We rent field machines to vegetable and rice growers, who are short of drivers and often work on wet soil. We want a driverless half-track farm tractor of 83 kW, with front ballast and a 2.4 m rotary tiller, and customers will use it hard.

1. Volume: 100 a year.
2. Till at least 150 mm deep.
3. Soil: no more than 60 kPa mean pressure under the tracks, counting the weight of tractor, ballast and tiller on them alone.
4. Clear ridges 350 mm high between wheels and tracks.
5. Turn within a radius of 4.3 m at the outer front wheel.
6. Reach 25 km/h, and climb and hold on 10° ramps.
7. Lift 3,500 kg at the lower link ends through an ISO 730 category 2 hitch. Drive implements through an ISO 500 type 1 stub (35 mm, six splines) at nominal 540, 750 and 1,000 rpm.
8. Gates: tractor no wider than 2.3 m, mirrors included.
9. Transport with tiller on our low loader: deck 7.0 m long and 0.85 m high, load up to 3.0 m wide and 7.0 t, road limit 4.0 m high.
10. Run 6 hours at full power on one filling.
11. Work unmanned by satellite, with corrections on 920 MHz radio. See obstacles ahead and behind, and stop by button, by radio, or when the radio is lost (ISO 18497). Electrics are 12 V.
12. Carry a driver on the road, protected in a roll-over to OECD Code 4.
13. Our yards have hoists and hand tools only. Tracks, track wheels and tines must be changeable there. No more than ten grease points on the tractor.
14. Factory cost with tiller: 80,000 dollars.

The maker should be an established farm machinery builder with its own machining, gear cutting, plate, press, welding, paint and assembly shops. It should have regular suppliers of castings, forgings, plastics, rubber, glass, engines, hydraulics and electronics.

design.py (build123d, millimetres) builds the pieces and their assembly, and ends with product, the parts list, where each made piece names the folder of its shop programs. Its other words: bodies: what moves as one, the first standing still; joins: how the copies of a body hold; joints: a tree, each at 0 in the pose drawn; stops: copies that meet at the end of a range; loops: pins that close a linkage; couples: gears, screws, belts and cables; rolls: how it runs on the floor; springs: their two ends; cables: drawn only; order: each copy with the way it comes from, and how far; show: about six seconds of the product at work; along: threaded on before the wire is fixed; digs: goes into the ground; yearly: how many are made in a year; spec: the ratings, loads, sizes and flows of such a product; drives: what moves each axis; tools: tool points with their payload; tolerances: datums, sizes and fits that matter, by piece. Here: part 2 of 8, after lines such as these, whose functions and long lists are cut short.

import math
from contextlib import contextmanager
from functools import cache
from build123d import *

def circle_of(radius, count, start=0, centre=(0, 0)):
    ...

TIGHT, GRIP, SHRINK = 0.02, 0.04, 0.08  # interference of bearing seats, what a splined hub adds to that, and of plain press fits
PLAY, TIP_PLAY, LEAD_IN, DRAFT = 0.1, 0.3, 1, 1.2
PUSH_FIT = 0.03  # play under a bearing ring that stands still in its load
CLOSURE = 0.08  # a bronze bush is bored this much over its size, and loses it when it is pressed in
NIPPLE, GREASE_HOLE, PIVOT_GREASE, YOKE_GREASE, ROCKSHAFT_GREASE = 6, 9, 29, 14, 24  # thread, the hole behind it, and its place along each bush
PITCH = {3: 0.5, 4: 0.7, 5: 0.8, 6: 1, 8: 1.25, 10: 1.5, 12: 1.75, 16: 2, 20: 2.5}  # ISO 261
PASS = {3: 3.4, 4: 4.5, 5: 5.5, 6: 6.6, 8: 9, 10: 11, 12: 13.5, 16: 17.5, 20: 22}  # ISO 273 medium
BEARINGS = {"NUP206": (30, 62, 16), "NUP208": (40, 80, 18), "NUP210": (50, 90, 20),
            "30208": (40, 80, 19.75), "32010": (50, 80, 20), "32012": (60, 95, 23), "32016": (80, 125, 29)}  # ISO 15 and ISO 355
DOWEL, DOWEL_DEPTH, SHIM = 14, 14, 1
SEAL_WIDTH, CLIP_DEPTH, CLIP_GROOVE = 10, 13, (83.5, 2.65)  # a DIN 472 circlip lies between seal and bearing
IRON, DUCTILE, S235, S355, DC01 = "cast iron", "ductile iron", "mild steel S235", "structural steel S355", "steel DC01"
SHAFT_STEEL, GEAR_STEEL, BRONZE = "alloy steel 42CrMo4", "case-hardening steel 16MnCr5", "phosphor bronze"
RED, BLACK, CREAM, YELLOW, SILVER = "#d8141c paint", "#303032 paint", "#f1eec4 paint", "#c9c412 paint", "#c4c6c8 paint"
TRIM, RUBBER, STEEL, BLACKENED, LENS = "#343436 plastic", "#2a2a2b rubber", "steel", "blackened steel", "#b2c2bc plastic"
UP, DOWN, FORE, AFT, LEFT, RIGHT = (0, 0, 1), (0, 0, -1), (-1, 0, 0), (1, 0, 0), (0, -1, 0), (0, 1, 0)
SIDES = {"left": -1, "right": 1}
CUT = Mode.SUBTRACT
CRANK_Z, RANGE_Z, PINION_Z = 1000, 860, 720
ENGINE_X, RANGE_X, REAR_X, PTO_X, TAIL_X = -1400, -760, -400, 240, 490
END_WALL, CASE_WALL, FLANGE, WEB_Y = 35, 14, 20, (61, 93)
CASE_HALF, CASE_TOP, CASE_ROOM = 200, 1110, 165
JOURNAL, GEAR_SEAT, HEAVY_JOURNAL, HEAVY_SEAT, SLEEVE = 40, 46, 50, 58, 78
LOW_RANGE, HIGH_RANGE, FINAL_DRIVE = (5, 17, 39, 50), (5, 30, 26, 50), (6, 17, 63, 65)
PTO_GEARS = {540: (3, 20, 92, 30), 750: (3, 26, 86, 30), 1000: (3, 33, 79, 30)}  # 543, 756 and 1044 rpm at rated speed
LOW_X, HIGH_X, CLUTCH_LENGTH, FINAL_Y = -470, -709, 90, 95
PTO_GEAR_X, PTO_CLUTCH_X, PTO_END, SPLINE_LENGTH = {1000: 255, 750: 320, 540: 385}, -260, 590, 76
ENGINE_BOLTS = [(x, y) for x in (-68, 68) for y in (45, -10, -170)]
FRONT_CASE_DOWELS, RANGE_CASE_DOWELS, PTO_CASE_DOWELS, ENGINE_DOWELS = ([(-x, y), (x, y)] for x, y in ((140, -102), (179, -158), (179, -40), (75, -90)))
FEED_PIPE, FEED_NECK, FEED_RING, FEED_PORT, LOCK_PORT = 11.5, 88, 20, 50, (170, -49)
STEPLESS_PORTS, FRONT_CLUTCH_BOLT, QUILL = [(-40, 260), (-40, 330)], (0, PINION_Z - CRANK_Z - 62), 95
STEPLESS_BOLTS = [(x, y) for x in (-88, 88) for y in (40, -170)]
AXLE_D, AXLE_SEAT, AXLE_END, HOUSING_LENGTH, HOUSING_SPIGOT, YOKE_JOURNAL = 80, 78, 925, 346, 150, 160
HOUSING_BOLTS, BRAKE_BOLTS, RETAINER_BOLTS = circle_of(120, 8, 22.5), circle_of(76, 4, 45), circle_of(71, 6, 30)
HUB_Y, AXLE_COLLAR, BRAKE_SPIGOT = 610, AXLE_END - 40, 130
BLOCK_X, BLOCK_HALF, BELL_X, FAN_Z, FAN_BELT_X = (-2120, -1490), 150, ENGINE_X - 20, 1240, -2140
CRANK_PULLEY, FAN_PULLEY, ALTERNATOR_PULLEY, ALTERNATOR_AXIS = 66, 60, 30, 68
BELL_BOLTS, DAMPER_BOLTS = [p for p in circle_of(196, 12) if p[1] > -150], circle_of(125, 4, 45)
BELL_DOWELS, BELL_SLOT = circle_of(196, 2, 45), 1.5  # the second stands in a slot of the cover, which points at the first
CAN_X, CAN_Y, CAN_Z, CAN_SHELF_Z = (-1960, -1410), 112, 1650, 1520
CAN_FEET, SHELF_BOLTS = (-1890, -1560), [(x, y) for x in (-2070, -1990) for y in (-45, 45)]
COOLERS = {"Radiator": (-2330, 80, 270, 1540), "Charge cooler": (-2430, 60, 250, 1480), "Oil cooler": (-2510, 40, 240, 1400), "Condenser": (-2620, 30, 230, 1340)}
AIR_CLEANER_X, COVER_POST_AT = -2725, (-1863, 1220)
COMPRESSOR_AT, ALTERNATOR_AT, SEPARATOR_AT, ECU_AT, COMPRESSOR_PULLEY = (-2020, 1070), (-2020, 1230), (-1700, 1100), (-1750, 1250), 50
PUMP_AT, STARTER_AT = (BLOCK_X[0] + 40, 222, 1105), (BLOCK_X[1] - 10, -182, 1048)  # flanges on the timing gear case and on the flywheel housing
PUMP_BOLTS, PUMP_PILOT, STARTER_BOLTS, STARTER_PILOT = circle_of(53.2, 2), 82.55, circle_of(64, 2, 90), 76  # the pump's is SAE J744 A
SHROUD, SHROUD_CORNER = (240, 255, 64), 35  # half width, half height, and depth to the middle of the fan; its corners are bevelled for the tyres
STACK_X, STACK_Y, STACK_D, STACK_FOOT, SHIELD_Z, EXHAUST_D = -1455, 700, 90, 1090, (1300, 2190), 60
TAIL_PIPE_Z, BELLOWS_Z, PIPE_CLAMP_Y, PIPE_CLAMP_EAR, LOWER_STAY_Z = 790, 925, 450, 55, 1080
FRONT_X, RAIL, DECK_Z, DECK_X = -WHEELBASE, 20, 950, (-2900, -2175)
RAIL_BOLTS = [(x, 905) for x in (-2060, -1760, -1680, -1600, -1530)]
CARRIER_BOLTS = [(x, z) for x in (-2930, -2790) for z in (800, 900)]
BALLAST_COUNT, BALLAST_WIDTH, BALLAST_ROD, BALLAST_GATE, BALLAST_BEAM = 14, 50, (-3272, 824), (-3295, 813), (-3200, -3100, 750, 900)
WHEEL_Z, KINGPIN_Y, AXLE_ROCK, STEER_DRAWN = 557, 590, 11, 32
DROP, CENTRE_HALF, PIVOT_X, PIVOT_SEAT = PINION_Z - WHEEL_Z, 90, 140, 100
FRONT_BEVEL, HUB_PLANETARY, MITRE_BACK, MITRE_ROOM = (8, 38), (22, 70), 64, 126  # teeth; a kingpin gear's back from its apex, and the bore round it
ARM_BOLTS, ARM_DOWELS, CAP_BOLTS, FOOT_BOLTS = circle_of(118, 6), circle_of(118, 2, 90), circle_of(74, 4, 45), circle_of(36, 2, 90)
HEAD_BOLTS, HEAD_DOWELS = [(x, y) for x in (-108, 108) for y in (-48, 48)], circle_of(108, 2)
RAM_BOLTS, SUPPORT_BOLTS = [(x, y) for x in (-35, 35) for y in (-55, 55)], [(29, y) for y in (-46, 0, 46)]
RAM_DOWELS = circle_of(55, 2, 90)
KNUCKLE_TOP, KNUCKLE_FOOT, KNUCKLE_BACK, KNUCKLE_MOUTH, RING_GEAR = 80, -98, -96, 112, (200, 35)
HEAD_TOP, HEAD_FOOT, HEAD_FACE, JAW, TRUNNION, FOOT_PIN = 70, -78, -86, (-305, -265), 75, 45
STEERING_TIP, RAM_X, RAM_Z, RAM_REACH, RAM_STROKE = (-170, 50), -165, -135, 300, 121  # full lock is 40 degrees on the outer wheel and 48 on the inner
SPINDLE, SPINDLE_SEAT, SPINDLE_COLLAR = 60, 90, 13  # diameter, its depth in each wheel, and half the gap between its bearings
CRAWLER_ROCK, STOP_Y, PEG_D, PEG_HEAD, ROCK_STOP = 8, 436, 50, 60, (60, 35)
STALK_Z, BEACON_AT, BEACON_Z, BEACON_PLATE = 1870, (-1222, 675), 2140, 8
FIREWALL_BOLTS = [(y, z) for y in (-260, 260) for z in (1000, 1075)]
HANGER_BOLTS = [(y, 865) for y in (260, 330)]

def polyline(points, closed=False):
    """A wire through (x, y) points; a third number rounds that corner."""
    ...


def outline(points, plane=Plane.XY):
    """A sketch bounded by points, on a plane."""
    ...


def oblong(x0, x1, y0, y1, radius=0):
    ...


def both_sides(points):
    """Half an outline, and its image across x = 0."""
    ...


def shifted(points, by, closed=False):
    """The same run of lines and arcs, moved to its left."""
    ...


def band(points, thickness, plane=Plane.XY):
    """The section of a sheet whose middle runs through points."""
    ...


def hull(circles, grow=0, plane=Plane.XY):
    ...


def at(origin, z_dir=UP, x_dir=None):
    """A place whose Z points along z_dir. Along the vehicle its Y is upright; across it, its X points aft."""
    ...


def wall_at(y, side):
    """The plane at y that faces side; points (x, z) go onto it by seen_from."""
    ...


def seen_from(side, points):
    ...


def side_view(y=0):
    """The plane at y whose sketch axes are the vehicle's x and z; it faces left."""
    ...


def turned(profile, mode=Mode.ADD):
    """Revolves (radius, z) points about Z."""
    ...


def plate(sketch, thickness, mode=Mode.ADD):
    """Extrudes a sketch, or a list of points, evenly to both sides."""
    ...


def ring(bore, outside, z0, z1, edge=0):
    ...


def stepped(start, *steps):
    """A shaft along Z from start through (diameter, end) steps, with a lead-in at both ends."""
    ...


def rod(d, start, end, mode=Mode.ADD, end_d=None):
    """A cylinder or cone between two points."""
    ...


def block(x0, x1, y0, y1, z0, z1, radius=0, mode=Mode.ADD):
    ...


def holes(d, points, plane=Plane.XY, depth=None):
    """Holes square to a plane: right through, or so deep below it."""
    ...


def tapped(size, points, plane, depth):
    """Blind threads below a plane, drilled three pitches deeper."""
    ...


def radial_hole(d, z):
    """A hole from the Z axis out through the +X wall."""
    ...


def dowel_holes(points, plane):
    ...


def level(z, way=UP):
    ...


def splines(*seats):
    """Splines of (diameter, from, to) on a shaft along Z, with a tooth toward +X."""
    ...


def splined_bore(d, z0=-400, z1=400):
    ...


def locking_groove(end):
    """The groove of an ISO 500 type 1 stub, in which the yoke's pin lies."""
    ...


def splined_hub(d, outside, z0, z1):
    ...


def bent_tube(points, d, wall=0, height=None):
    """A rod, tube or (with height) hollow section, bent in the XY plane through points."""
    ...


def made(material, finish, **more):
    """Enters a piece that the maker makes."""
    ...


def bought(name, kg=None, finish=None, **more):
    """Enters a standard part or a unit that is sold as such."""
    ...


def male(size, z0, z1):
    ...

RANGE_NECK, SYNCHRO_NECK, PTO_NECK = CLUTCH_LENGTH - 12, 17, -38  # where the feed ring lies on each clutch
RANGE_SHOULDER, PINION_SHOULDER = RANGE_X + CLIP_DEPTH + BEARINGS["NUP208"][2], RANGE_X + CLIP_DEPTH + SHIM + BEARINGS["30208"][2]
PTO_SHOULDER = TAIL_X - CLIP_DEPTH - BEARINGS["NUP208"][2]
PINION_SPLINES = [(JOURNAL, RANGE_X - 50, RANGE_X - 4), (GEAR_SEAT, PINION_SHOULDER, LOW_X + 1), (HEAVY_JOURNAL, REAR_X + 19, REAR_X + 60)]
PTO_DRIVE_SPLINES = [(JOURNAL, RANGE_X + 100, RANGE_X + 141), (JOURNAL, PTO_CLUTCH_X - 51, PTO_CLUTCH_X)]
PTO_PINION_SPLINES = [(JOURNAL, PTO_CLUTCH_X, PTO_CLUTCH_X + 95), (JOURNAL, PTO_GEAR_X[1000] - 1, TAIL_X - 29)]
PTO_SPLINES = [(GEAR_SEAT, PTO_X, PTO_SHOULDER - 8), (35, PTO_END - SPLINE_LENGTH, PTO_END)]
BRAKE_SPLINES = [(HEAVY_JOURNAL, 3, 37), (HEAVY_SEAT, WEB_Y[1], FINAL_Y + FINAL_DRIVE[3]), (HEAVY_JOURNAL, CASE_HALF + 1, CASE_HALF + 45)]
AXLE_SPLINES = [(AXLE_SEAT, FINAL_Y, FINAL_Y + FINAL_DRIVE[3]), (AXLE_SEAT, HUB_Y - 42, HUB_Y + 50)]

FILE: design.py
@made(SHAFT_STEEL, STEEL)
def make_pinion_shaft():
    with BuildPart() as part:
        stepped(RANGE_X - 50, (JOURNAL + TIGHT, PINION_SHOULDER), (GEAR_SEAT + TIGHT, LOW_X + LOW_RANGE[3] + PLAY + 12), (HEAVY_SEAT, REAR_X), (HEAVY_JOURNAL + TIGHT, REAR_X + 60))
        splines(*PINION_SPLINES)
    return part.part


@made(SHAFT_STEEL, STEEL)
def make_pto_drive_shaft():
    with BuildPart() as part:
        stepped(RANGE_X + 100, (JOURNAL + TIGHT, RANGE_X + 140), (45, REAR_X), (JOURNAL + TIGHT, PTO_CLUTCH_X - 1))
        splines(*PTO_DRIVE_SPLINES)
    return part.part


@made(SHAFT_STEEL, STEEL)
def make_pto_pinion_shaft():
    with BuildPart() as part:
        stepped(PTO_CLUTCH_X + 1, (JOURNAL + TIGHT, PTO_X), (48, PTO_GEAR_X[1000]), (JOURNAL + TIGHT, TAIL_X - 29), (30 + TIGHT, TAIL_X - SEAL_WIDTH))
        splines(*PTO_PINION_SPLINES)
    return part.part


@made(SHAFT_STEEL, STEEL)
def make_pto_shaft():
    with BuildPart() as part:
        stepped(PTO_X - 18, (JOURNAL + TIGHT, PTO_X), (GEAR_SEAT + TIGHT, PTO_SHOULDER), (JOURNAL + TIGHT, TAIL_X + 5), (34.8, PTO_END))
        splines(*PTO_SPLINES)
        locking_groove(PTO_END)
    return part.part


@made(SHAFT_STEEL, STEEL)
def make_shaft_coupling():
    with BuildPart() as part:
        splined_hub(JOURNAL, 64, -40, 40)
    return part.part


@made(SHAFT_STEEL, STEEL)
def make_thrust_collar():
    with BuildPart() as part:
        ring(GEAR_SEAT - GRIP, 90, 0, 12, 0.5)
    return part.part


# Spacers keep the pinions in their places: the seat, and from where to where
SPACERS = {"range": (GEAR_SEAT, LOW_X + LOW_RANGE[3], REAR_X),
           "short_pto": (JOURNAL, PTO_GEAR_X[1000] + 30, PTO_GEAR_X[750]), "long_pto": (JOURNAL, PTO_GEAR_X[540] + 30, TAIL_X - 29)}


def spacer(seat, start, end):
    ring(seat + 2 * PLAY, seat + 7, 0, end - start - PLAY)


@made(S355, STEEL)
def make_range_spacer():
    with BuildPart() as part:
        spacer(*SPACERS["range"])
    return part.part


@made(S355, STEEL)
def make_short_pto_spacer():
    with BuildPart() as part:
        spacer(*SPACERS["short_pto"])
    return part.part


@made(S355, STEEL)
def make_long_pto_spacer():
    with BuildPart() as part:
        seat, start, end = SPACERS["long_pto"]
        r, length = seat / 2 + PLAY, end - start + PLAY
        turned([(r, 0), (r + 3.4, 0), (r + 3.4, length + 2), (19, length + 2.8), (15.2, length + 2.8), (15.2, length), (r, length)])  # its lip meets only the bearing's inner ring
    return part.part


@made(S355, BLACK)
def make_hub_washer():
    with BuildPart() as part:
        ring(21, 88, 0, 6)
    return part.part


@made(S355, BLACK)
def make_end_washer():
    with BuildPart() as part:
        ring(17, 60, 0, 6)
    return part.part


@made(SHAFT_STEEL, STEEL)
def make_brake_shaft():
    with BuildPart() as part:
        tip, journal, seat = (HEAVY_JOURNAL - PLAY) / 2, (HEAVY_JOURNAL + TIGHT) / 2, (HEAVY_SEAT + TIGHT) / 2  # its ends slide in the side gear and in the brake hub
        width = BEARINGS["32010"][2]
        half = lambda shoulder, end, way: [(seat, shoulder), (journal, shoulder), (journal, shoulder + way * (width - LEAD_IN)), (tip, shoulder + way * width),
                                           (tip, end - way * LEAD_IN), (tip - LEAD_IN, end), (0, end)]
        turned([*reversed(half(WEB_Y[1], 3, -1)), *half(CASE_HALF - 20, CASE_HALF + 45, 1)])
        splines(*BRAKE_SPLINES)
    return part.part


@made(SHAFT_STEEL, BLACKENED)
def make_rear_axle_shaft():
    with BuildPart() as part:
        stepped(FINAL_Y + 1, (AXLE_SEAT - TIP_PLAY, FINAL_Y + FINAL_DRIVE[3]), (AXLE_D + TIGHT, CASE_HALF + 19), (90, CASE_HALF + HOUSING_LENGTH - 41), (AXLE_D + TIGHT, HUB_Y - 42),
                (AXLE_SEAT + TIGHT, HUB_Y + 50), (71.5, AXLE_COLLAR - 1), (HEAVY_JOURNAL + TIGHT, AXLE_END - 1))
        splines(*AXLE_SPLINES)
        tapped(20, [(0, 0)], level(FINAL_Y + 1, DOWN), 47)
        tapped(16, [(0, 0)], level(AXLE_END - 1), 32)
    return part.part


@made(IRON, BLACK)
def make_rear_axle_housing():
    with BuildPart() as part:
        seat, spigot, journal, end = BEARINGS["32016"][1] / 2, HOUSING_SPIGOT / 2 - 0.03, (YOKE_JOURNAL - PLAY) / 2, HOUSING_LENGTH
        turned([(seat + 1, -10), (spigot - 1, -10), (spigot, -9), (spigot, 0), (142, 0), (142, 25), (104, 25), (102, 30), (96, end - 66), (journal, end - 66),
                (journal, end - 1), (journal - 1, end), (seat + 1, end), (seat, end - 1), (seat, end - 41), (55, end - 41), (55, 19), (seat, 19), (seat, -9)])
        holes(PASS[16], HOUSING_BOLTS)
        tapped(8, RETAINER_BOLTS, level(end), 15)
        holes(PEG_D, [(0, STOP_Y - CASE_HALF)], Plane.YZ)
    return part.part


@made(S355, BLACK)
def make_axle_retainer():
    with BuildPart() as part:
        turned([(55, -12), (62.45, -12), (62.45, 0), (93, 0), (93, 14), (55, 14)])
        holes(PASS[8], RETAINER_BOLTS)
    return part.part


@bought("cassette seal 80x110x12, NBR lips inside a steel case and sleeve", 0.2, RUBBER, material="rubber NBR")
def make_cassette_seal():
    with BuildPart() as part:
        ring(AXLE_D, 110, 0, 12)
    return part.part


@bought("push-in suction strainer with O-ring and hose tail 32", 0.3)
def make_strainer():
    with BuildPart() as part:
        turned([(14, -95), (19, -95), (19, -35), (20, -34), (20, 0), (28, 0), (28, 5), (16, 5), (16, 35), (14, 35)])
    return part.part


STEPLESS = "hydro-mechanical stepless gearbox, in-line axial piston pump and motor, 83 kW, 12 V swash plate valve"


@bought(STEPLESS, 62, "cast aluminium")
def make_stepless_unit():
    with BuildPart() as part:
        extrude(hull([(0, 0, 70), (0, RANGE_Z - CRANK_Z, 62)]), 400)
        extrude(outline(oblong(-102, 102, -205, 78, 25)), 15)
        holes(JOURNAL + PLAY, [(0, 0)])
        holes(SLEEVE + PLAY, [(0, RANGE_Z - CRANK_Z)], level(60.1), 60.1)
        holes(PASS[10], STEPLESS_BOLTS)
    return part.part


@bought(STEPLESS, 7.8)
def make_stepless_input():
    with BuildPart() as part:
        stepped(ENGINE_X - 58, (JOURNAL + TIGHT, RANGE_X + 98))
        splines((JOURNAL, ENGINE_X - 58, ENGINE_X - 20), (JOURNAL, RANGE_X + 58, RANGE_X + 98))
    return part.part


@bought(STEPLESS, 1.6)
def make_stepless_output():
    with BuildPart() as part:
        splined_hub(JOURNAL, SLEEVE, 0, 60)
    return part.part


def gear_sleeve(width):
    """The part of a clutch that runs on its own needles and race, with sliding splines for its gear."""
    ring(GEAR_SEAT + PLAY, SLEEVE - TIP_PLAY, 0, width)
    splines((SLEEVE, 0, width))


def feed_ring(neck=FEED_NECK):
    """It seals on the neck at both sides of an oil groove, from which the unit's own drillings lead to its piston."""
    ring(neck + PLAY, neck + 40, PLAY - FEED_RING / 2, FEED_RING / 2 - PLAY)
    turned(oblong(0, neck / 2 + 2, -3, 3), CUT)


def feed_neck(z):
    turned(oblong(FEED_NECK / 2, 100, z - FEED_RING / 2, z + FEED_RING / 2), CUT)


FEED_END, LOCK_PIPE = FEED_PORT + 142, 424


@bought("oil feed pipe 142 with O-rings and hose union", 0.12)
def make_feed_pipe():
    with BuildPart() as part:
        ring(5.5, FEED_PIPE, FEED_PORT, FEED_END)
    return part.part


CLUTCHES = "clutch set with oil feed rings, pressure applied: wet range clutches and PTO synchronisers of 2200 N m, wet PTO clutch and sealed front drive clutch of 600 N m"


@bought(CLUTCHES, 7)
def make_range_clutch():
    with BuildPart() as part:
        turned([(0, 0), (45, 0), (45, 4), (78, 4), (78, 66), (48, 68), (48, CLUTCH_LENGTH), (0, CLUTCH_LENGTH)])
        feed_neck(RANGE_NECK)
        splined_bore(GEAR_SEAT)
    return part.part


@bought(CLUTCHES, 1)
def make_feed_ring():
    with BuildPart() as part:
        feed_ring()
        rod(FEED_PIPE, (FEED_PORT, 0, 0), (100, 0, 0), CUT)
        rod(5.5, (0, 0, 0), (100, 0, 0), CUT)
    return part.part


@bought(CLUTCHES, 0.9)
def make_range_clutch_sleeve():
    with BuildPart() as part:
        gear_sleeve(LOW_RANGE[3])
    return part.part


@bought(CLUTCHES, 1.3)
def make_synchroniser():
    with BuildPart() as part:
        turned([(0, 0), (50, 0), (50, 30), (44, 30), (44, 34.9), (0, 34.9)])
        feed_neck(SYNCHRO_NECK)
        splined_bore(GEAR_SEAT)
    return part.part


@bought(CLUTCHES, 0.5)
def make_synchroniser_sleeve():
    with BuildPart() as part:
        gear_sleeve(PTO_GEARS[540][3])
    return part.part


@bought(CLUTCHES, 7)
def make_pto_clutch():
    with BuildPart() as part:
        turned([(0, -50), (48, -50), (48, -28), (75, -26), (75, 42), (35.05, 42), (35.05, 0), (0, 0)])
        feed_neck(PTO_NECK)
        splined_bore(JOURNAL)
    return part.part


@bought(CLUTCHES, 1.9)
def make_clutch_hub():
    with BuildPart() as part:
        splined_hub(JOURNAL, 70, 0, 92)
    return part.part


@bought(CLUTCHES, 1.3, BLACK)
def make_front_drive_clutch():
    with BuildPart() as part:
        ear = (0, FRONT_CLUTCH_BOLT[1] + CRANK_Z - PINION_Z)
        extrude(hull([(0, 0, 41), (*ear, 14)]), 8)
        rod(84, (0, 0, 0), (0, 0, 97))
        holes(70 + PLAY, [(0, 0)])
        holes(PASS[10], [ear])
    return part.part


REAR_DIFFERENTIAL = "spiral bevel reducer set 11:39 with lockable differential"


DIFF_END = WEB_Y[0] - 2
DIFF_SEAT = DIFF_END - BEARINGS["32012"][2]


@bought(REAR_DIFFERENTIAL, 14)
def make_rear_differential():
    with BuildPart() as part:
        seat, neck = BEARINGS["32012"][1] / 2, LOCK_PORT[1] + FEED_RING / 2
        turned([(35, -DIFF_SEAT + 1), (41, -DIFF_SEAT + 1), (41, -DIFF_SEAT), (seat, -DIFF_SEAT), (seat, -DIFF_END), (60, -DIFF_END), (60, neck), (70, neck), (70, 30), (78, 25), (110, 35), (110, 55),
                (60, DIFF_END), (seat, DIFF_END), (seat, DIFF_SEAT), (41, DIFF_SEAT), (41, DIFF_SEAT - 1), (35, DIFF_SEAT - 1)])
        ring(10.5, 71, -1.9, 1.9)
    return part.part


@bought(REAR_DIFFERENTIAL, 1.7)
def make_lock_feed_ring():
    with BuildPart() as part:
        feed_ring(120)
        block(75, LOCK_PORT[0] + 12, -12, 14, PLAY - FEED_RING / 2, FEED_RING / 2 - PLAY)
        rod(FEED_PIPE, (LOCK_PORT[0], 0, 0), (LOCK_PORT[0], LOCK_PIPE, 0))  # its pipe seals in the cover with an O-ring
        rod(7, (LOCK_PORT[0], -6, 0), (LOCK_PORT[0], LOCK_PIPE, 0), CUT)
        rod(5.5, (0, -2, 0), (LOCK_PORT[0], -2, 0), CUT)
    return part.part


@made(SHAFT_STEEL, STEEL)
def make_differential_quill():
    with BuildPart() as part:
        # It sits in a web: the differential runs on its nose, and the brake shaft in its cup. Shims under the brakes set preload and backlash.
        r, nose, (inner, outer) = (QUILL + GRIP) / 2, (SPINDLE - PUSH_FIT) / 2, WEB_Y
        turned([(25.5, DIFF_SEAT), (nose - 1, DIFF_SEAT), (nose, DIFF_SEAT + 1), (nose, DIFF_END), (35, DIFF_END), (35, inner), (r - 1, inner), (r, inner + 1), (r, outer),
                (41, outer), (40, outer - 1), (40, outer - 20), (35, outer - 20), (35, outer - 22), (25.5, outer - 22)])
    return part.part


@bought(REAR_DIFFERENTIAL, 0.65)
def make_rear_bevel_pinion():
    with BuildPart() as part:
        turned([(0, 0), (29.5, 0), (33, 4), (33, 38), (34, 40), (25, 70), (0, 70)])
        splined_bore(HEAVY_JOURNAL, 0, 42)
    return part.part


@bought(REAR_DIFFERENTIAL, 0.53)
def make_rear_side_gear():
    with BuildPart() as part:
        splined_hub(HEAVY_JOURNAL, 70 - PLAY, 2, DIFF_SEAT - 0.5)
    return part.part


BRAKE = "wet multi-disc brake 2000 N m, spring applied, hydraulic service and release"


@bought(BRAKE, 6, BLACK)
def make_brake():
    with BuildPart() as part:
        spigot = BRAKE_SPIGOT / 2 - 0.03
        turned([(35.05, 0), (40, 0), (40, -20), (spigot, -20), (spigot, 0), (88, 0), (88, 15), (61, 15), (61, 62), (50, 70), (0, 70), (0, 48), (35.05, 48)])
        holes(PASS[10], BRAKE_BOLTS)
    return part.part


@bought(BRAKE, 0.9)
def make_brake_hub():
    with BuildPart() as part:
        splined_hub(HEAVY_JOURNAL, 70, 2, 47.9)
        ring(HEAVY_JOURNAL + 1, 59, PLAY, 2)  # its neck runs against the bearing's cone
    return part.part


# ---------------------------------------------------------------- engine, cooling and exhaust

ENGINE = "four-cylinder turbo diesel engine, 3053 cc, 83.1 kW at 2500 rpm, with ring gear and SAE A pump drive"


def pad_bolts(centre):
    return [(centre[0] + dx, centre[1]) for dx in (-75, 75)]


@bought(ENGINE, 265, "#4a4c50 paint")
def make_engine():
    with BuildPart() as part:
        front, rear = BLOCK_X
        block(front, rear, -BLOCK_HALF, BLOCK_HALF, 860, 1330, 12)
        block(front + 30, rear - 20, -125, 125, 770, 890, 20)
        block(front + 10, rear + 10, -120, 120, 1310, 1440, 12)
        block(front + 30, rear - 20, -75, 75, 1410, CAN_SHELF_Z, 12)
        rod(430, (rear - 10, 0, CRANK_Z), (BELL_X, 0, CRANK_Z))
        for side in SIDES.values():  # manifolds, with a port for each cylinder
            rod(60, (front + 70, side * 170, 1390), (rear - 70, side * 170, 1390))
            for k in range(4):
                rod(44, (front + 120 + 130 * k, side * 110, 1390), (front + 120 + 130 * k, side * 170, 1390))
        rod(130, (-2030, -225, 1430), (-1900, -225, 1430))  # turbocharger
        rod(70, (-1930, -225, 1430), (-1930, -225, 1510))
        starter, pump = Plane(at(STARTER_AT, FORE)), Plane(at(PUMP_AT, AFT))
        extrude(outline(oblong(-50, 52, -82, 82, 30), starter), -55)
        extrude(outline(oblong(-90, 70, -70, 70, 40), pump), front - PUMP_AT[0])
        holes(102, [(0, 0)], starter.offset(270), 270)
        for face, pilot, screws, depth in ((starter, STARTER_PILOT, STARTER_BOLTS, 45), (pump, PUMP_PILOT, PUMP_BOLTS, 7)):
            holes(pilot + PLAY, [(0, 0)], face, depth)
            holes(10, screws, face, 22)
        holes(19 + PLAY, [(0, 0)], pump, 34)  # the splined hub of the timing gear
        rod(350, (rear + 5, 0, CRANK_Z), (BELL_X, 0, CRANK_Z), CUT)
        rod(70 + PLAY, (front, 0, CRANK_Z), (BELL_X, 0, CRANK_Z), CUT)
        rod(30 + PLAY, (front, 0, FAN_Z), (front + 60, 0, FAN_Z), CUT)
        holes(10, SHELF_BOLTS, level(CAN_SHELF_Z), 25)
        holes(12, BELL_BOLTS, Plane(at((BELL_X, 0, CRANK_Z), AFT)), 28)
        dowel_holes(BELL_DOWELS, Plane(at((BELL_X, 0, CRANK_Z), AFT)))
        holes(8, GUARD_BOLTS, level(770, DOWN), 25)
        for side, units in ((-1, (ALTERNATOR_AT, COMPRESSOR_AT)), (1, (SEPARATOR_AT, ECU_AT))):
            holes(16, seen_from(side, RAIL_BOLTS), wall_at(side * BLOCK_HALF, side), 32)
            holes(10, seen_from(side, [COVER_POST_AT] + [p for unit in units for p in pad_bolts(unit)]), wall_at(side * BLOCK_HALF, side), 25)
    return part.part


@bought(ENGINE, 42)
def make_crankshaft():
    with BuildPart() as part:
        stepped(FAN_BELT_X - 15, (2 * CRANK_PULLEY, BLOCK_X[0] - PLAY), (70, BLOCK_X[1] + 5 + PLAY), (340, ENGINE_X - 60))
        holes(10, DAMPER_BOLTS, level(ENGINE_X - 60), 22)
    return part.part


@bought(ENGINE, 2.5)
def make_fan_pulley():
    with BuildPart() as part:
        stepped(FAN_BELT_X - 25, (2 * FAN_PULLEY, BLOCK_X[0] - PLAY), (30, BLOCK_X[0] + 59))
        holes(8, circle_of(35, 2), level(FAN_BELT_X - 25, DOWN), 20)
    return part.part


@bought("cooling fan 430, seven blades, PA6", 0.9, "white plastic")
def make_fan():
    with BuildPart() as part:
        turned(oblong(0, 70, 0, 44))
        for k in range(7):
            extrude(outline(oblong(-30, 30, -2, 2), Plane(Rot(0, 0, 360 * k / 7) * at((40, 0, 22), AFT) * Rot(0, 0, -35))), 170)  # it sucks through the coolers
        holes(128, [(0, 0)], level(50), 44)
        holes(PASS[8], circle_of(35, 2))
    return part.part


@bought("stretch-fit ribbed belt 6PK 1180", 0.12, RUBBER, material="rubber EPDM")
def make_fan_belt():
    with BuildPart() as part:
        pulleys = [(0, 0, CRANK_PULLEY), (0, FAN_Z - CRANK_Z, FAN_PULLEY)]
        pulleys += [(-BLOCK_HALF - ALTERNATOR_AXIS, z - CRANK_Z, r) for (_, z), r in ((ALTERNATOR_AT, ALTERNATOR_PULLEY), (COMPRESSOR_AT, COMPRESSOR_PULLEY))]
        plate(hull(pulleys, 5), 21)
        plate(hull(pulleys), 21, CUT)
    return part.part


@bought("torsional damper 280, 450 N m", 5)
def make_damper():
    with BuildPart() as part:
        turned([(0, 0), (140, 0), (140, 10), (105, 10), (100, 26), (35, 26), (35, 38), (0, 38)])
        splined_bore(JOURNAL)
        holes(PASS[10], DAMPER_BOLTS)
    return part.part


@made(S355, BLACK)
def make_flywheel_cover():
    with BuildPart() as part:
        ring(90, 430, 0, 20)
        extrude(outline(both_sides([(560, -200, 15), (560, -65, 15), (300, -65, 40), (300, 100, 25)])), 20)  # wings for the cab and the tank tray
        holes(90, [(0, 0)])
        holes(10, [(y, z - CRANK_Z) for y, z in FIREWALL_BOLTS])
        holes(12, [(side * y, z - CRANK_Z) for y, z in HANGER_BOLTS for side in SIDES.values()])
        holes(PASS[12], BELL_BOLTS)
        holes(20, ENGINE_BOLTS)
        holes(DOWEL, [*ENGINE_DOWELS, BELL_DOWELS[0]])
        with BuildSketch(), Locations(BELL_DOWELS[1]):
            SlotCenterToCenter(BELL_SLOT, DOWEL, rotation=Vector(1, 0).get_angle(Vector(BELL_DOWELS[0])))
        extrude(amount=20, mode=CUT)
        holes(10, [(PIPE_CLAMP_Y, TAIL_PIPE_Z + PIPE_CLAMP_EAR - CRANK_Z)])
    return part.part


def mounting_foot():
    extrude(outline(oblong(-90, 90, -25, 25, 10)), 10)
    holes(PASS[10], pad_bolts((0, 0)))


@bought("tandem gear pump 25 + 12 cc, 196 bar, SAE A flange and splined shaft, with filter", 7, "cast aluminium")
def make_hydraulic_pump():
    with BuildPart() as part:
        extrude(outline(oblong(-66, 66, -48, 48, 30)), 12)
        block(-39, 39, -50, 50, 5, 118, 5)
        stepped(-32, (19, -6), (PUMP_PILOT, 2))
        holes(PASS[10], PUMP_BOLTS)
    return part.part


ALTERNATOR, COMPRESSOR = "alternator 12 V 120 A", "air conditioning compressor 120 cc with 12 V clutch"


def belt_pulley(radius):
    stepped(FAN_BELT_X - 15, (2 * radius, FAN_BELT_X + 15 - PLAY), (22, ALTERNATOR_AT[0] - 21))


def belt_driven_unit():
    mounting_foot()
    nose = (FAN_BELT_X + 15 - ALTERNATOR_AT[0], 0, ALTERNATOR_AXIS)
    rod(125, (-58, 0, ALTERNATOR_AXIS), (58, 0, ALTERNATOR_AXIS))
    rod(34, nose, (0, 0, ALTERNATOR_AXIS))
    rod(22 + PLAY, nose, (-20, 0, ALTERNATOR_AXIS), CUT)


@bought(ALTERNATOR, 0.8)
def make_alternator_pulley():
    with BuildPart() as part:
        belt_pulley(ALTERNATOR_PULLEY)
    return part.part


@bought(ALTERNATOR, 5.2, "cast aluminium")
def make_alternator():
    with BuildPart() as part:
        belt_driven_unit()
    return part.part


@bought(COMPRESSOR, 1.8)
def make_compressor_pulley():
    with BuildPart() as part:
        belt_pulley(COMPRESSOR_PULLEY)
    return part.part


@bought(COMPRESSOR, 4.5, "cast aluminium")
def make_compressor():
    with BuildPart() as part:
        belt_driven_unit()
    return part.part


@bought("pre-engaged starter 12 V 3 kW with solenoid", 7, BLACK)
def make_starter():
    with BuildPart() as part:
        extrude(outline(oblong(-28, 28, -78, 78, 20)), 12)
        stepped(-14, (34, -4), (STARTER_PILOT, 0), (95, 220))  # at rest the pinion stands 1 before the ring gear
        rod(50, (66, 0, 14), (66, 0, 130))
        rod(9.5, (66, 0, 130), (66, 0, 152))
        holes(PASS[10], STARTER_BOLTS)
    return part.part


@bought("fuel filter with water separator", 1.2, "cast aluminium")
def make_water_separator():
    with BuildPart() as part:
        mounting_foot()
        rod(90, (0, -40, 50), (0, 120, 50))
    return part.part


@bought("engine control unit 12 V, CAN", 0.8, "cast aluminium")
def make_engine_controller():
    with BuildPart() as part:
        mounting_foot()
        block(-60, 60, -60, 60, 4, 42, 6)
    return part.part


def cooler_bolts(name):
    return [(COOLERS[name][0] - 20, y) for y in (-120, 120)]


def cooler(name):
    x, depth, half, top = COOLERS[name]
    block(x, x + depth, -half, half, DECK_Z + 10, top)
    block(x - 35, x + depth, -140, 140, DECK_Z, DECK_Z + 10)
    for z in range(DECK_Z + 60, top - 70, 50):
        block(x, x + 4, 25 - half, half - 25, z, z + 40, mode=CUT)
    holes(PASS[10], cooler_bolts(name))


SHROUD_BOLTS = [(y, z) for y in (-258, 258) for z in (-200, 200)]


@bought("aluminium radiator 540x580x80 on rubber feet", 14, "aluminium")
def make_radiator():
    with BuildPart() as part:
        cooler("Radiator")
        holes(8, SHROUD_BOLTS, Plane(at((sum(COOLERS["Radiator"][:2]), 0, FAN_Z), AFT)), 25)
    return part.part


@bought("aluminium charge air cooler 500x520x60", 8, "aluminium")
def make_charge_cooler():
    with BuildPart() as part:
        cooler("Charge cooler")
    return part.part


@bought("aluminium oil cooler 480x440x40", 5, "aluminium")
def make_oil_cooler():
    with BuildPart() as part:
        cooler("Oil cooler")
    return part.part


@bought("air conditioning condenser 460x380x30", 3, "aluminium")
def make_condenser():
    with BuildPart() as part:
        cooler("Condenser")
    return part.part


@made(DC01, BLACK)
def make_fan_shroud():
    with BuildPart() as part:
        half, high, deep = SHROUD
        rim = both_sides([(half - SHROUD_CORNER, -high), (half, SHROUD_CORNER - high), (half, high - SHROUD_CORNER), (half - SHROUD_CORNER, high)])
        inset = 5
        panel = shifted(rim, inset, closed=True)
        plate(outline(panel, level(deep)), 2)
        for a, b in zip(map(Vector, panel), map(Vector, panel[1:] + panel[:1])):  # a wall on each edge; the two upright ones end in a flange
            foot = [(inset, 1, 3), (inset + 30, 1)] if abs(a.X - b.X) < PLAY else [(inset, 1)]
            plate(band([(0, deep), (inset, deep, 3), *foot], 2, Plane((a + b) / 2, x_dir=(b - a).cross(Vector(UP)), z_dir=a - b)), (b - a).length)
        holes(445, [(0, 0)])
        holes(PASS[8], SHROUD_BOLTS)
    return part.part


@bought("dry air cleaner, 7 inch canister", 3.5, TRIM)
def make_air_cleaner():
    with BuildPart() as part:
        mounting_foot()
        block(-50, 50, -20, 20, 5, 130)
        rod(170, (0, 0, 120), (0, 0, 400))
    return part.part

def exhaust_can():
    front, rear = CAN_X
    turned([(0, front), (80, front), (98, front + 50), (98, -1730), (104, -1730), (104, -1705), (98, -1705), (98, rear - 92), (45, rear - 78), (0, rear - 78)])
    block(-40, 40, -40, 40, rear - 82, rear + 4)
    for x in CAN_FEET:
        block(-30, 30, CAN_SHELF_Z + 6 - CAN_Z, -80, x - 20, x + 20)
        rod(10, (0, CAN_SHELF_Z + 6 - CAN_Z, x), (0, CAN_SHELF_Z + 30 - CAN_Z, x), CUT)


@bought("oxidation catalyst and soot filter, stainless can", 16, "stainless steel", material="stainless steel 304")
def make_soot_filter():
    with BuildPart() as part:
        exhaust_can()
    return part.part


@bought("urea injector, reduction and slip catalysts, stainless can", 15, "stainless steel", material="stainless steel 304")
def make_reduction_catalyst():
    with BuildPart() as part:
        exhaust_can()
    return part.part


@made(S235, BLACK)
def make_exhaust_shelf():
    with BuildPart() as part:
        extrude(outline(oblong(-2095, -1500, -150, 150, 15)), 6)
        holes(PASS[10], SHELF_BOLTS + [(x, side * CAN_Y) for x in CAN_FEET for side in SIDES.values()])
    return part.part


MIXING_PIPE = [(CAN_X[0], -CAN_Y), (CAN_X[0] - 200, -CAN_Y, CAN_Y), (CAN_X[0] - 200, CAN_Y, CAN_Y), (CAN_X[0], CAN_Y)]
TAIL_PIPE = [(CAN_Y + 40, CAN_Z), (282, CAN_Z, 120), (282, TAIL_PIPE_Z, 120), (STACK_Y, TAIL_PIPE_Z, 120), (STACK_Y, BELLOWS_Z + 30)]
STACK = [(0, STACK_FOOT - 20), (0, 2350, 200), (170, 2470)]


@made("stainless steel 304", "stainless steel")
def make_mixing_pipe():
    with BuildPart() as part:
        bent_tube(MIXING_PIPE, EXHAUST_D, 2)
    return part.part


@made("stainless steel 304", BLACK)
def make_tail_pipe():
    with BuildPart() as part:
        bent_tube(TAIL_PIPE, EXHAUST_D, 2)
        rod(3.4, (520, TAIL_PIPE_Z, 0), (520, TAIL_PIPE_Z - EXHAUST_D, 0), CUT)  # rain drains here
    return part.part


@bought("stainless exhaust bellows 60 x 145 with band clamp and welding flange", 0.7, BLACK, material="stainless steel 304")
def make_exhaust_bellows():
    with BuildPart() as part:
        r, length = EXHAUST_D / 2, STACK[0][1] - BELLOWS_Z
        folds = [(r + 2 + 8 * (k % 2), 36 + 6 * k) for k in range(15)]
        turned([(r, 0), (r + 4, 0), (r + 4, 30), *folds, (r + 4, length - 5), (STACK_D / 2, length - 5), (STACK_D / 2, length), (r, length)])
    return part.part


@bought("weld-on exhaust pipe saddle 60 with foot", 0.2, BLACK, material="stainless steel 304")
def make_pipe_clamp():
    with BuildPart() as part:
        foot = BELL_X - STACK_X
        ring(EXHAUST_D, EXHAUST_D + 8, -15, 15)
        block(-40, 40, -40, 4, -15, 15, mode=CUT)
        block(foot - 6, foot, 8, PIPE_CLAMP_EAR + 14, -15, 15)
        holes(EXHAUST_D, [(0, 0)])
        holes(PASS[10], [(PIPE_CLAMP_EAR, 0)], Plane.YZ)
    return part.part


@made(S235, BLACK)
def make_exhaust_stack():
    with BuildPart() as part:
        bent_tube(STACK, STACK_D, 3)
    return part.part


@made(S235, BLACK)
def make_stack_stay():
    with BuildPart() as part:
        bolt = (BEACON_AT[0] - STACK_X, BEACON_AT[1] - STACK_Y)
        extrude(hull([(0, 0, 58), (*bolt, 18)]), 15)
        holes(STACK_D + 0.3, [(0, 0)])
        holes(10, [bolt])
    return part.part


@made(S235, BLACK)
def make_shield_ring():
    with BuildPart() as part:
        ring(STACK_D + 0.3, 123.8, 0, 4)
    return part.part


@made(DC01, BLACK)
def make_heat_shield():
    with BuildPart() as part:
        plate(band([(-45, 62.75), (62.75, 62.75, 62.75), (62.75, -62.75, 62.75), (-45, -62.75)], 1.5), SHIELD_Z[1] - SHIELD_Z[0])
        add([Solid.make_cylinder(4.5, 10, Plane((58 * x, 58 * y, 18 * row), z_dir=(x, y, 0))) for row in range(-23, 24) for x, y in circle_of(1, 12, 15 * (row % 2)) if x > 0.1]
            + [Solid.make_cylinder(4.5, 140, Plane((-16 * (2 - row % 2), -70, 18 * row), z_dir=RIGHT)) for row in range(-23, 24)], mode=CUT)
    return part.part


# ---------------------------------------------------------------- front frame and ballast


@made(S355, BLACK)
def make_frame_rail():
    with BuildPart() as part:
        arch = PINION_Z + 102  # the rocking axle stops against it
        plate([(-2980, 760, 15), (-2580, 760, 40), (-2510, arch, 40), (-2290, arch, 40), (-2220, 780, 40), (-1850, 780, 60), (-1720, 680, 60),
               (-1505, 680, 15), (-1505, DECK_Z), (-2980, DECK_Z)], RAIL)
        holes(PASS[16], RAIL_BOLTS)
        holes(20, CARRIER_BOLTS)
        holes(16, [(x, z) for x, _ in RAIL_BOLTS[2:] for z in (730, 820)])  # for a loader's brackets
    return part.part


@made(S355, BLACK)
def make_frame_deck():
    with BuildPart() as part:
        plate(oblong(*DECK_X, -BLOCK_HALF, BLOCK_HALF), RAIL)
        holes(PASS[20], [(FRONT_X + end * (PIVOT_X + x), y) for x, y in SUPPORT_BOLTS for end in (-1, 1)])
        holes(10, [p for name in COOLERS for p in cooler_bolts(name)] + [(AIR_CLEANER_X, y) for y in (-75, 75)])
    return part.part


@made(S355, BLACK)
def make_frame_nose():
    with BuildPart() as part:
        plate(oblong(-BLOCK_HALF, BLOCK_HALF, 775, DECK_Z - RAIL), RAIL)
    return part.part


GUARD_BOLTS = [(x, y) for x in (-2040, -1560) for y in (-62, 62)]


@made(DC01, BLACK)
def make_shaft_guard():
    with BuildPart() as part:
        extrude(band([(-80, 769), (-48, 769, 3), (-44, 690, 3), (44, 690, 3), (48, 769, 3), (80, 769)], 2, Plane.YZ.offset(-2080)), 670)
        holes(PASS[8], GUARD_BOLTS)
    return part.part


@made(S355, BLACK)
def make_ballast_beam():
    with BuildPart() as part:
        plate(oblong(-50, 50, -75, 75, 12), 840)
    return part.part


@made(S355, BLACK)
def make_ballast_arm():
    with BuildPart() as part:
        _, back, low, _ = BALLAST_BEAM
        plate([(back, 855), (back, low - 2), (back - 28, low - 2), (back - 28, 520, 10), (-2950, 520, 10), (-2950, 750, 20), (-2740, 750, 20), (-2740, 940, 20),
               (-3030, 940, 20), (-3050, 855, 20)], RAIL)
        holes(PASS[20], CARRIER_BOLTS)
    return part.part


@made(S355, BLACK)
def make_ballast_rib():
    with BuildPart() as part:
        plate([(BALLAST_BEAM[0], 770), (BALLAST_BEAM[0], 880), (-3320, 880, 30), (-3320, 770, 30)], 10)
        holes(PASS[20], [BALLAST_ROD])
    return part.part


@made(IRON, BLACK)
def make_ballast_plate():
    with BuildPart() as part:
        front, back, low, high = BALLAST_BEAM
        shape = [(-3510, 917, 12), (-3488, 766, 12), (-3347, 737, 12), (-3347, 689, 12), (-3466, 665, 12), (-3459, 597, 12), (-3136, 527, 12), (-3136, low - 2, 8),
                 (front - 0.5, low - 2, 8), (front - 0.5, high, 8), (back + 1, high, 8), (back + 1, high - 35, 8), (back + 32, high - 35, 8), (back + 32, 930, 20),
                 (-3140, 992, 20), (-3239, 988, 8), (-3250, 972, 8), (-3345, 953, 8), (-3360, 964, 8), (-3436, 948, 40)]
        for face in (-1, 1):
            loft([outline(shape), outline(shifted(shape, 2.5, closed=True), level(face * BALLAST_WIDTH / 2))], ruled=True)
            for recess, depth in ((oblong(-3432, -3394, 560, 990), 6), (oblong(-3350, -3245, 905, 1020), 12), (oblong(-3172, -3146, 500, 1020), 5)):  # grooves and a grip
                add(Solid.extrude_taper(outline(recess, level(face * BALLAST_WIDTH / 2)), (0, 0, -face * depth), 40), mode=CUT)
        rod(40, (*BALLAST_GATE, -BALLAST_WIDTH / 2), (*BALLAST_GATE, 1 - BALLAST_WIDTH / 2), CUT, end_d=36)  # room for the next plate's gate scar
        holes(24, [BALLAST_ROD])
    return part.part


BALLAST_ROD_LENGTH = BALLAST_COUNT * BALLAST_WIDTH + 70


@bought(f"ROD M20x{BALLAST_ROD_LENGTH}", finish=BLACKENED)
def make_ballast_rod():
    with BuildPart() as part:
        rod(20, (0, 0, 0), (0, 0, -BALLAST_ROD_LENGTH))
    return part.part


# ---------------------------------------------------------------- front axle; on arm and knuckle Y points outward


@made(IRON, BLACK)
def make_axle_centre():
    with BuildPart() as part:
        rod(270, (0, -CENTRE_HALF, 0), (0, CENTRE_HALF, 0))
        rod(PIVOT_SEAT + 40, (-PIVOT_X, 0, 0), (PIVOT_X, 0, 0))
        rod(70, (0, 0, 100), (0, 0, PIVOT_X), end_d=60)
        extrude(outline(oblong(-55, 55, -75, 75, 12), level(-100, DOWN)), PIVOT_X - 100, taper=2)
        holes(200, [(0, 0)], Plane.XZ)
        for way in (FORE, AFT):
            holes(PIVOT_SEAT, [(0, 0)], Plane(at(Vector(way) * PIVOT_X, way)), 32)
        holes(52, [(0, 0)], Plane.YZ.offset(PIVOT_X), 60)
        for side in SIDES.values():
            tapped(12, ARM_BOLTS, wall_at(side * CENTRE_HALF, side), 24)
            dowel_holes(ARM_DOWELS, wall_at(side * CENTRE_HALF, side))
        tapped(16, RAM_BOLTS, level(-PIVOT_X, DOWN), 28)
        dowel_holes(RAM_DOWELS, level(-PIVOT_X, DOWN))
        holes(20, [(0, 0)], level(PIVOT_X), 50)  # filler
    return part.part


@made(SHAFT_STEEL, STEEL)
def make_pivot_tube():
    with BuildPart() as part:
        r = (PIVOT_SEAT + SHRINK) / 2  # the collar of the pivot bush bears on this shoulder, and keeps the tube in its seat
        turned([(32, 0), (r - 1, 0), (r, 1), (r, 32), (44.95, 32), (44.95, 106), (44, 107), (32, 107), (31, 106), (31, 81), (27, 81), (27, 16), (31, 16), (31, 1)])
    return part.part


def flanged_bush(bore, outside, length, collar, grease):
    r0, r1 = (bore + CLOSURE) / 2, (outside + SHRINK) / 2
    turned([(r0 + 0.5, 0), (collar / 2, 0), (collar / 2, 2), (r1, 2), (r1, length + 1.5), (r1 - 0.5, length + 2), (r0 + 0.5, length + 2), (r0, length + 1.5), (r0, 0.5)])
    radial_hole(GREASE_HOLE, grease)


@made(BRONZE, "bronze")
def make_pivot_bush():
    with BuildPart() as part:
        flanged_bush(90, 100, 50, 116, PIVOT_GREASE)
    return part.part


@made(IRON, BLACK)
def make_axle_support():
    with BuildPart() as part:
        top = DECK_Z - RAIL - PINION_Z
        extrude(outline(both_sides([(72, -72, 60), (72, top + 10)]), level(29)), 27, both=True, taper=1.5)
        block(-110, 110, top, top + 20, 0, 60, mode=CUT)
        holes(100, [(0, 0)])
        radial_hole(NIPPLE, PIVOT_GREASE)
        tapped(20, [(y, -x) for x, y in SUPPORT_BOLTS], wall_at(top, 1), 34)
    return part.part


def axle_arm_body():
    """The arm as it is cast."""
    with BuildPart() as part:
        root = CENTRE_HALF - KINGPIN_Y
        revolve(outline([(0, root), (135, root), (135, root + 20), (100, root + 20), (100, root + 25), (70, root + 36, 15), (54, -188), (68, HEAD_FACE - 20), (0, HEAD_FACE - 20)]), Axis.Y)
        flange = Solid.extrude(outline(both_sides([(0, -74), (128, -69, 15), (128, 69, 15), (0, 74)]), wall_at(HEAD_FACE, 1)), (0, -32, 0))
        add(flange & Solid.extrude(outline(both_sides([(130, HEAD_FACE), (130, HEAD_FACE - 28), (0, HEAD_FACE - 31)]), level(-80)), (0, 0, 160)))
        jaw = [(-260, -20), (-175, JAW[0]), (52, JAW[0]), (52, JAW[1], 10), (-124, JAW[1], 30), (-124, -20)]  # it carries the lower kingpin
        for face in (-1, 1):
            drafted = [(y, JAW[0] if z < JAW[0] + 5 else z, *r) for y, z, *r in shifted(jaw, 1.5, closed=True)]
            loft([outline(jaw, Plane.YZ), outline(drafted, Plane.YZ.offset(face * 38))], ruled=True)
    return part.part


@made(DUCTILE, BLACK)
def make_axle_arm():
    with BuildPart() as part:
        add(axle_arm_body())
        root, end = CENTRE_HALF - KINGPIN_Y, wall_at(HEAD_FACE, 1)
        holes(54, [(0, 0)], Plane.XZ)
        holes(80, [(0, 0)], end, 20)
        holes(BEARINGS["32012"][1], [(0, 0)], wall_at(root, -1), BEARINGS["32012"][2])
        holes(70, [(0, 0)], end, 24)  # behind each seat, room for the cone and its cage
        holes(82, [(0, 0)], wall_at(root, -1), BEARINGS["32012"][2] + 4)
        holes(PASS[12], ARM_BOLTS, wall_at(root, -1), 20)
        holes(DOWEL, ARM_DOWELS, wall_at(root, -1), 20)
        holes(16, HEAD_BOLTS, end, 32)
        dowel_holes(HEAD_DOWELS, end)
        holes(FOOT_PIN, [(0, 0)])
        tapped(10, FOOT_BOLTS, level(JAW[0], DOWN), 23)
    return part.part


def axle_head_body():
    """The case of the upper gear pair, which carries the upper kingpin, as it is cast."""
    with BuildPart() as part:
        plan = lambda points, z: outline(both_sides(points), level(z))
        extrude(plan([(82, HEAD_FACE), (78, 0, 40), (28, 62, 55)], HEAD_FOOT), HEAD_TOP - HEAD_FOOT)
        crown = Solid.extrude(plan([(89, HEAD_FACE), (85, 86, 80)], -20), (0, 0, HEAD_TOP + 20))
        add(crown.split(Plane((0, 0, 0), z_dir=(0, -0.1, 1))))
        loft([outline(oblong(inset - 128, 128 - inset, inset - 68, 68 - inset, 15), side_view(HEAD_FACE + 24 * inset)) for inset in (0, 1)], ruled=True)
    return part.part


@made(DUCTILE, BLACK)
def make_axle_head():
    with BuildPart() as part:
        add(axle_head_body())
        holes(MITRE_ROOM, [(0, 0)], wall_at(HEAD_FACE, -1), -34 - HEAD_FACE)
        holes(MITRE_ROOM, [(0, 0)], level(HEAD_TOP), HEAD_TOP - 34)
        for d, depth in ((110, SEAL_WIDTH), (TRUNNION, SEAL_WIDTH + TRUNNION_SEAT), (56, 120)):
            holes(d, [(0, 0)], level(HEAD_FOOT, DOWN), depth)
        holes(PASS[16], HEAD_BOLTS, Plane.XZ)
        holes(DOWEL, HEAD_DOWELS, Plane.XZ)
        tapped(10, CAP_BOLTS, level(HEAD_TOP), 23)
    return part.part


NEEDLE_WIDTH, TRUNNION_SEAT, CAP_HEIGHT, BUSH_COLLAR = 22, 28, 29, DROP + HEAD_FOOT + SEAL_WIDTH - KNUCKLE_TOP
NEEDLE_GAP = 1  # between the needle bearing and the hub of the gear under it


@made(SHAFT_STEEL, STEEL)
def make_kingpin_sleeve():
    with BuildPart() as part:
        r, run, end = (TRUNNION + SHRINK) / 2, (TRUNNION - PLAY) / 2, MITRE_BACK + 2 - KNUCKLE_TOP - BUSH_COLLAR
        seat = end + NEEDLE_GAP + NEEDLE_WIDTH
        turned([(28.5, end), (run - 1, end), (run, end + 1), (run, 0), (r, 2), (r, TRUNNION_SEAT - 1), (r - 1, TRUNNION_SEAT), (24, TRUNNION_SEAT), (24, seat), (27.5, seat), (27.5, end + 1)])
    return part.part


@bought("needle roller bearing NKS 40, 40x55x22", 0.14)
def make_needle_bearing():
    with BuildPart() as part:
        ring(JOURNAL + PLAY, 55 + TIGHT, 0, NEEDLE_WIDTH)  # its needles run on the hardened shaft
    return part.part


@made(S355, BLACK)
def make_kingpin_cap():
    with BuildPart() as part:
        r, seat = MITRE_ROOM / 2 - 0.03, MITRE_BACK + 2 + BEARINGS["30208"][2] - HEAD_TOP
        turned([(31, seat + 3), (34, seat + 3), (34, seat), (40, seat), (40, -3), (41, -4), (r - 1, -4), (r, -3), (r, 0), (85, 0), (85, 10), (52, 10), (48, CAP_HEIGHT), (31, CAP_HEIGHT)])
        holes(PASS[10], CAP_BOLTS)
    return part.part


@made(SHAFT_STEEL, BLACKENED)
def make_lower_kingpin():
    with BuildPart() as part:
        tip = KNUCKLE_FOOT + FOOT_SEAT - DROP - JAW[0] - 0.2
        stepped(-10, (92, 0), (FOOT_PIN - GRIP, tip))
        holes(PASS[10], FOOT_BOLTS)
        # Grease leaves at the tip, and drives the dirt down out of the bush
        holes(NIPPLE, [(0, 0)], level(-10, DOWN), 8)
        holes(NIPPLE - PITCH[NIPPLE], [(0, 0)])
        holes(5.5, [(0, 0)], level(tip), 39)
    return part.part


FOOT_SEAT = 26


@made(BRONZE, "bronze")
def make_lower_kingpin_bush():
    with BuildPart() as part:
        ring(FOOT_PIN + GRIP + CLOSURE, 53 + SHRINK, 0, FOOT_SEAT - 2, 0.5)
    return part.part


@made(BRONZE, "bronze")
def make_kingpin_bush():
    with BuildPart() as part:
        r0, r1, top = (TRUNNION + CLOSURE) / 2, (84 + SHRINK) / 2, BUSH_COLLAR - PLAY / 2
        turned([(r0, -12), (r1 - 0.5, -12), (r1, -11.5), (r1, 0), (45, 0), (45, top - 1), (44, top), (r0 + 0.5, top), (r0, top - 0.5)])
    return part.part


@bought("cassette seal 90x110x10, NBR oil and dirt lips inside a steel case", 0.1, RUBBER, material="rubber NBR")
def make_kingpin_seal():
    with BuildPart() as part:
        ring(90, 110, 0, SEAL_WIDTH)
    return part.part


def knuckle_form(rows):
    """A body along Y through rows of y, half width, bottom, top and corner radius."""
    return Solid.make_loft([side_view(y) * polyline(oblong(-half, half, bottom, top, r), closed=True) for y, half, bottom, top, r in rows], ruled=True)


def knuckle_room():
    return knuckle_form([(-MITRE_BACK - 2, 64, -64, 67, 52), (-25, 65, -64, 67, 16), (KNUCKLE_MOUTH, 66, -64, 67, 16)])


def knuckle_body():
    """The outside of the knuckle as it is cast."""
    with BuildPart() as part:
        drum, (tip_x, tip_y) = KNUCKLE_MOUTH - RING_GEAR[1] - 11, STEERING_TIP
        add(knuckle_form([(KNUCKLE_BACK, 54, -54, 54, 50), (-70, 76, -80, 78, 62), (-36, 78, KNUCKLE_FOOT + 1, KNUCKLE_TOP + 1, 30), (drum, 81, KNUCKLE_FOOT - 2, KNUCKLE_TOP + 3.2, 28)]))
        rod(270, (0, KNUCKLE_MOUTH, 0), (0, drum, 0), end_d=266)
        for end in (-1, 1):  # a steering arm at each end, so that one casting serves both sides
            ear = lambda y, inset: outline(oblong(*sorted((end * (95 + inset), end * (32 - tip_x - inset))), 50 + inset, KNUCKLE_TOP + 3 - inset, 3), side_view(y))
            loft([ear(KNUCKLE_MOUTH, 0), ear(tip_y - 28, 2)], ruled=True)
    return part.part


@made(DUCTILE, BLACK)
def make_knuckle():
    with BuildPart() as part:
        add(knuckle_body())
        mouth, eyes = wall_at(KNUCKLE_MOUTH, 1), [(end * STEERING_TIP[0], STEERING_TIP[1]) for end in (-1, 1)]
        holes(50, eyes, level(KNUCKLE_TOP + 5), 5)
        holes(22, eyes)
        add(knuckle_room(), mode=CUT)
        holes(RING_GEAR[0], [(0, 0)], mouth, RING_GEAR[1])
        holes(80, [(0, 0)], wall_at(-MITRE_BACK - 2, 1), BEARINGS["30208"][2])
        holes(62, [(0, 0)], Plane.XZ)
        holes(92, [(0, 0)], level(KNUCKLE_TOP + 5), 5)
        holes(84, [(0, 0)], level(KNUCKLE_TOP), 30)
        holes(53, [(0, 0)], level(KNUCKLE_FOOT - 5, DOWN), FOOT_SEAT + 5)
        tapped(12, ARM_BOLTS, mouth, 24)
        dowel_holes(ARM_DOWELS, mouth)
    return part.part


@made(DUCTILE, BLACK)
def make_hub_carrier():
    with BuildPart() as part:
        r, width = BEARINGS["32012"][1] / 2, BEARINGS["32012"][2]
        inner, outer, end = (y - KNUCKLE_MOUTH for y in (HUB_BEARINGS[0] + width, HUB_BEARINGS[1], HUB_START - 2))
        turned([(r + 1, 0), (135, 0), (135, 20), (70, 20), (56, 46), (55, end), (r + 1, end), (r, end - 1), (r, outer), (41, outer), (41, inner), (r, inner), (r, 1)])
        holes(PASS[12], ARM_BOLTS)
        holes(DOWEL, ARM_DOWELS)
        holes(12, [HUB_DRAIN])
    return part.part


HUB_DRAIN, HUB_END, HUB_BEARINGS, HUB_COLLAR, PLANETS_Y = (0, 81), 232, (113, 151), 13, 93
HUB_START = HUB_BEARINGS[1] + BEARINGS["32012"][2] + HUB_COLLAR
WHEEL_SPLINES, WHEEL_THREAD = [(SLEEVE, PLANETS_Y + 1, KNUCKLE_MOUTH - 1), (HEAVY_SEAT, HUB_START + 5, HUB_END)], (20, HUB_END + 1, HUB_END + 32)


@made(SHAFT_STEEL, BLACKENED, threads=[male(*WHEEL_THREAD)])
def make_wheel_shaft():
    with BuildPart() as part:
        stepped(PLANETS_Y + 1, (SLEEVE + TIGHT, KNUCKLE_MOUTH - 1), (66, HUB_BEARINGS[0]), (SPINDLE + TIGHT, HUB_START - 1), (HEAVY_SEAT + TIGHT, HUB_END - 3), (20, WHEEL_THREAD[2]))
        splines(*WHEEL_SPLINES)
    return part.part


@made(SHAFT_STEEL, STEEL)
def make_hub_collar():
    with BuildPart() as part:
        ring(SPINDLE - GRIP, 70, 0, HUB_COLLAR, 0.5)
    return part.part
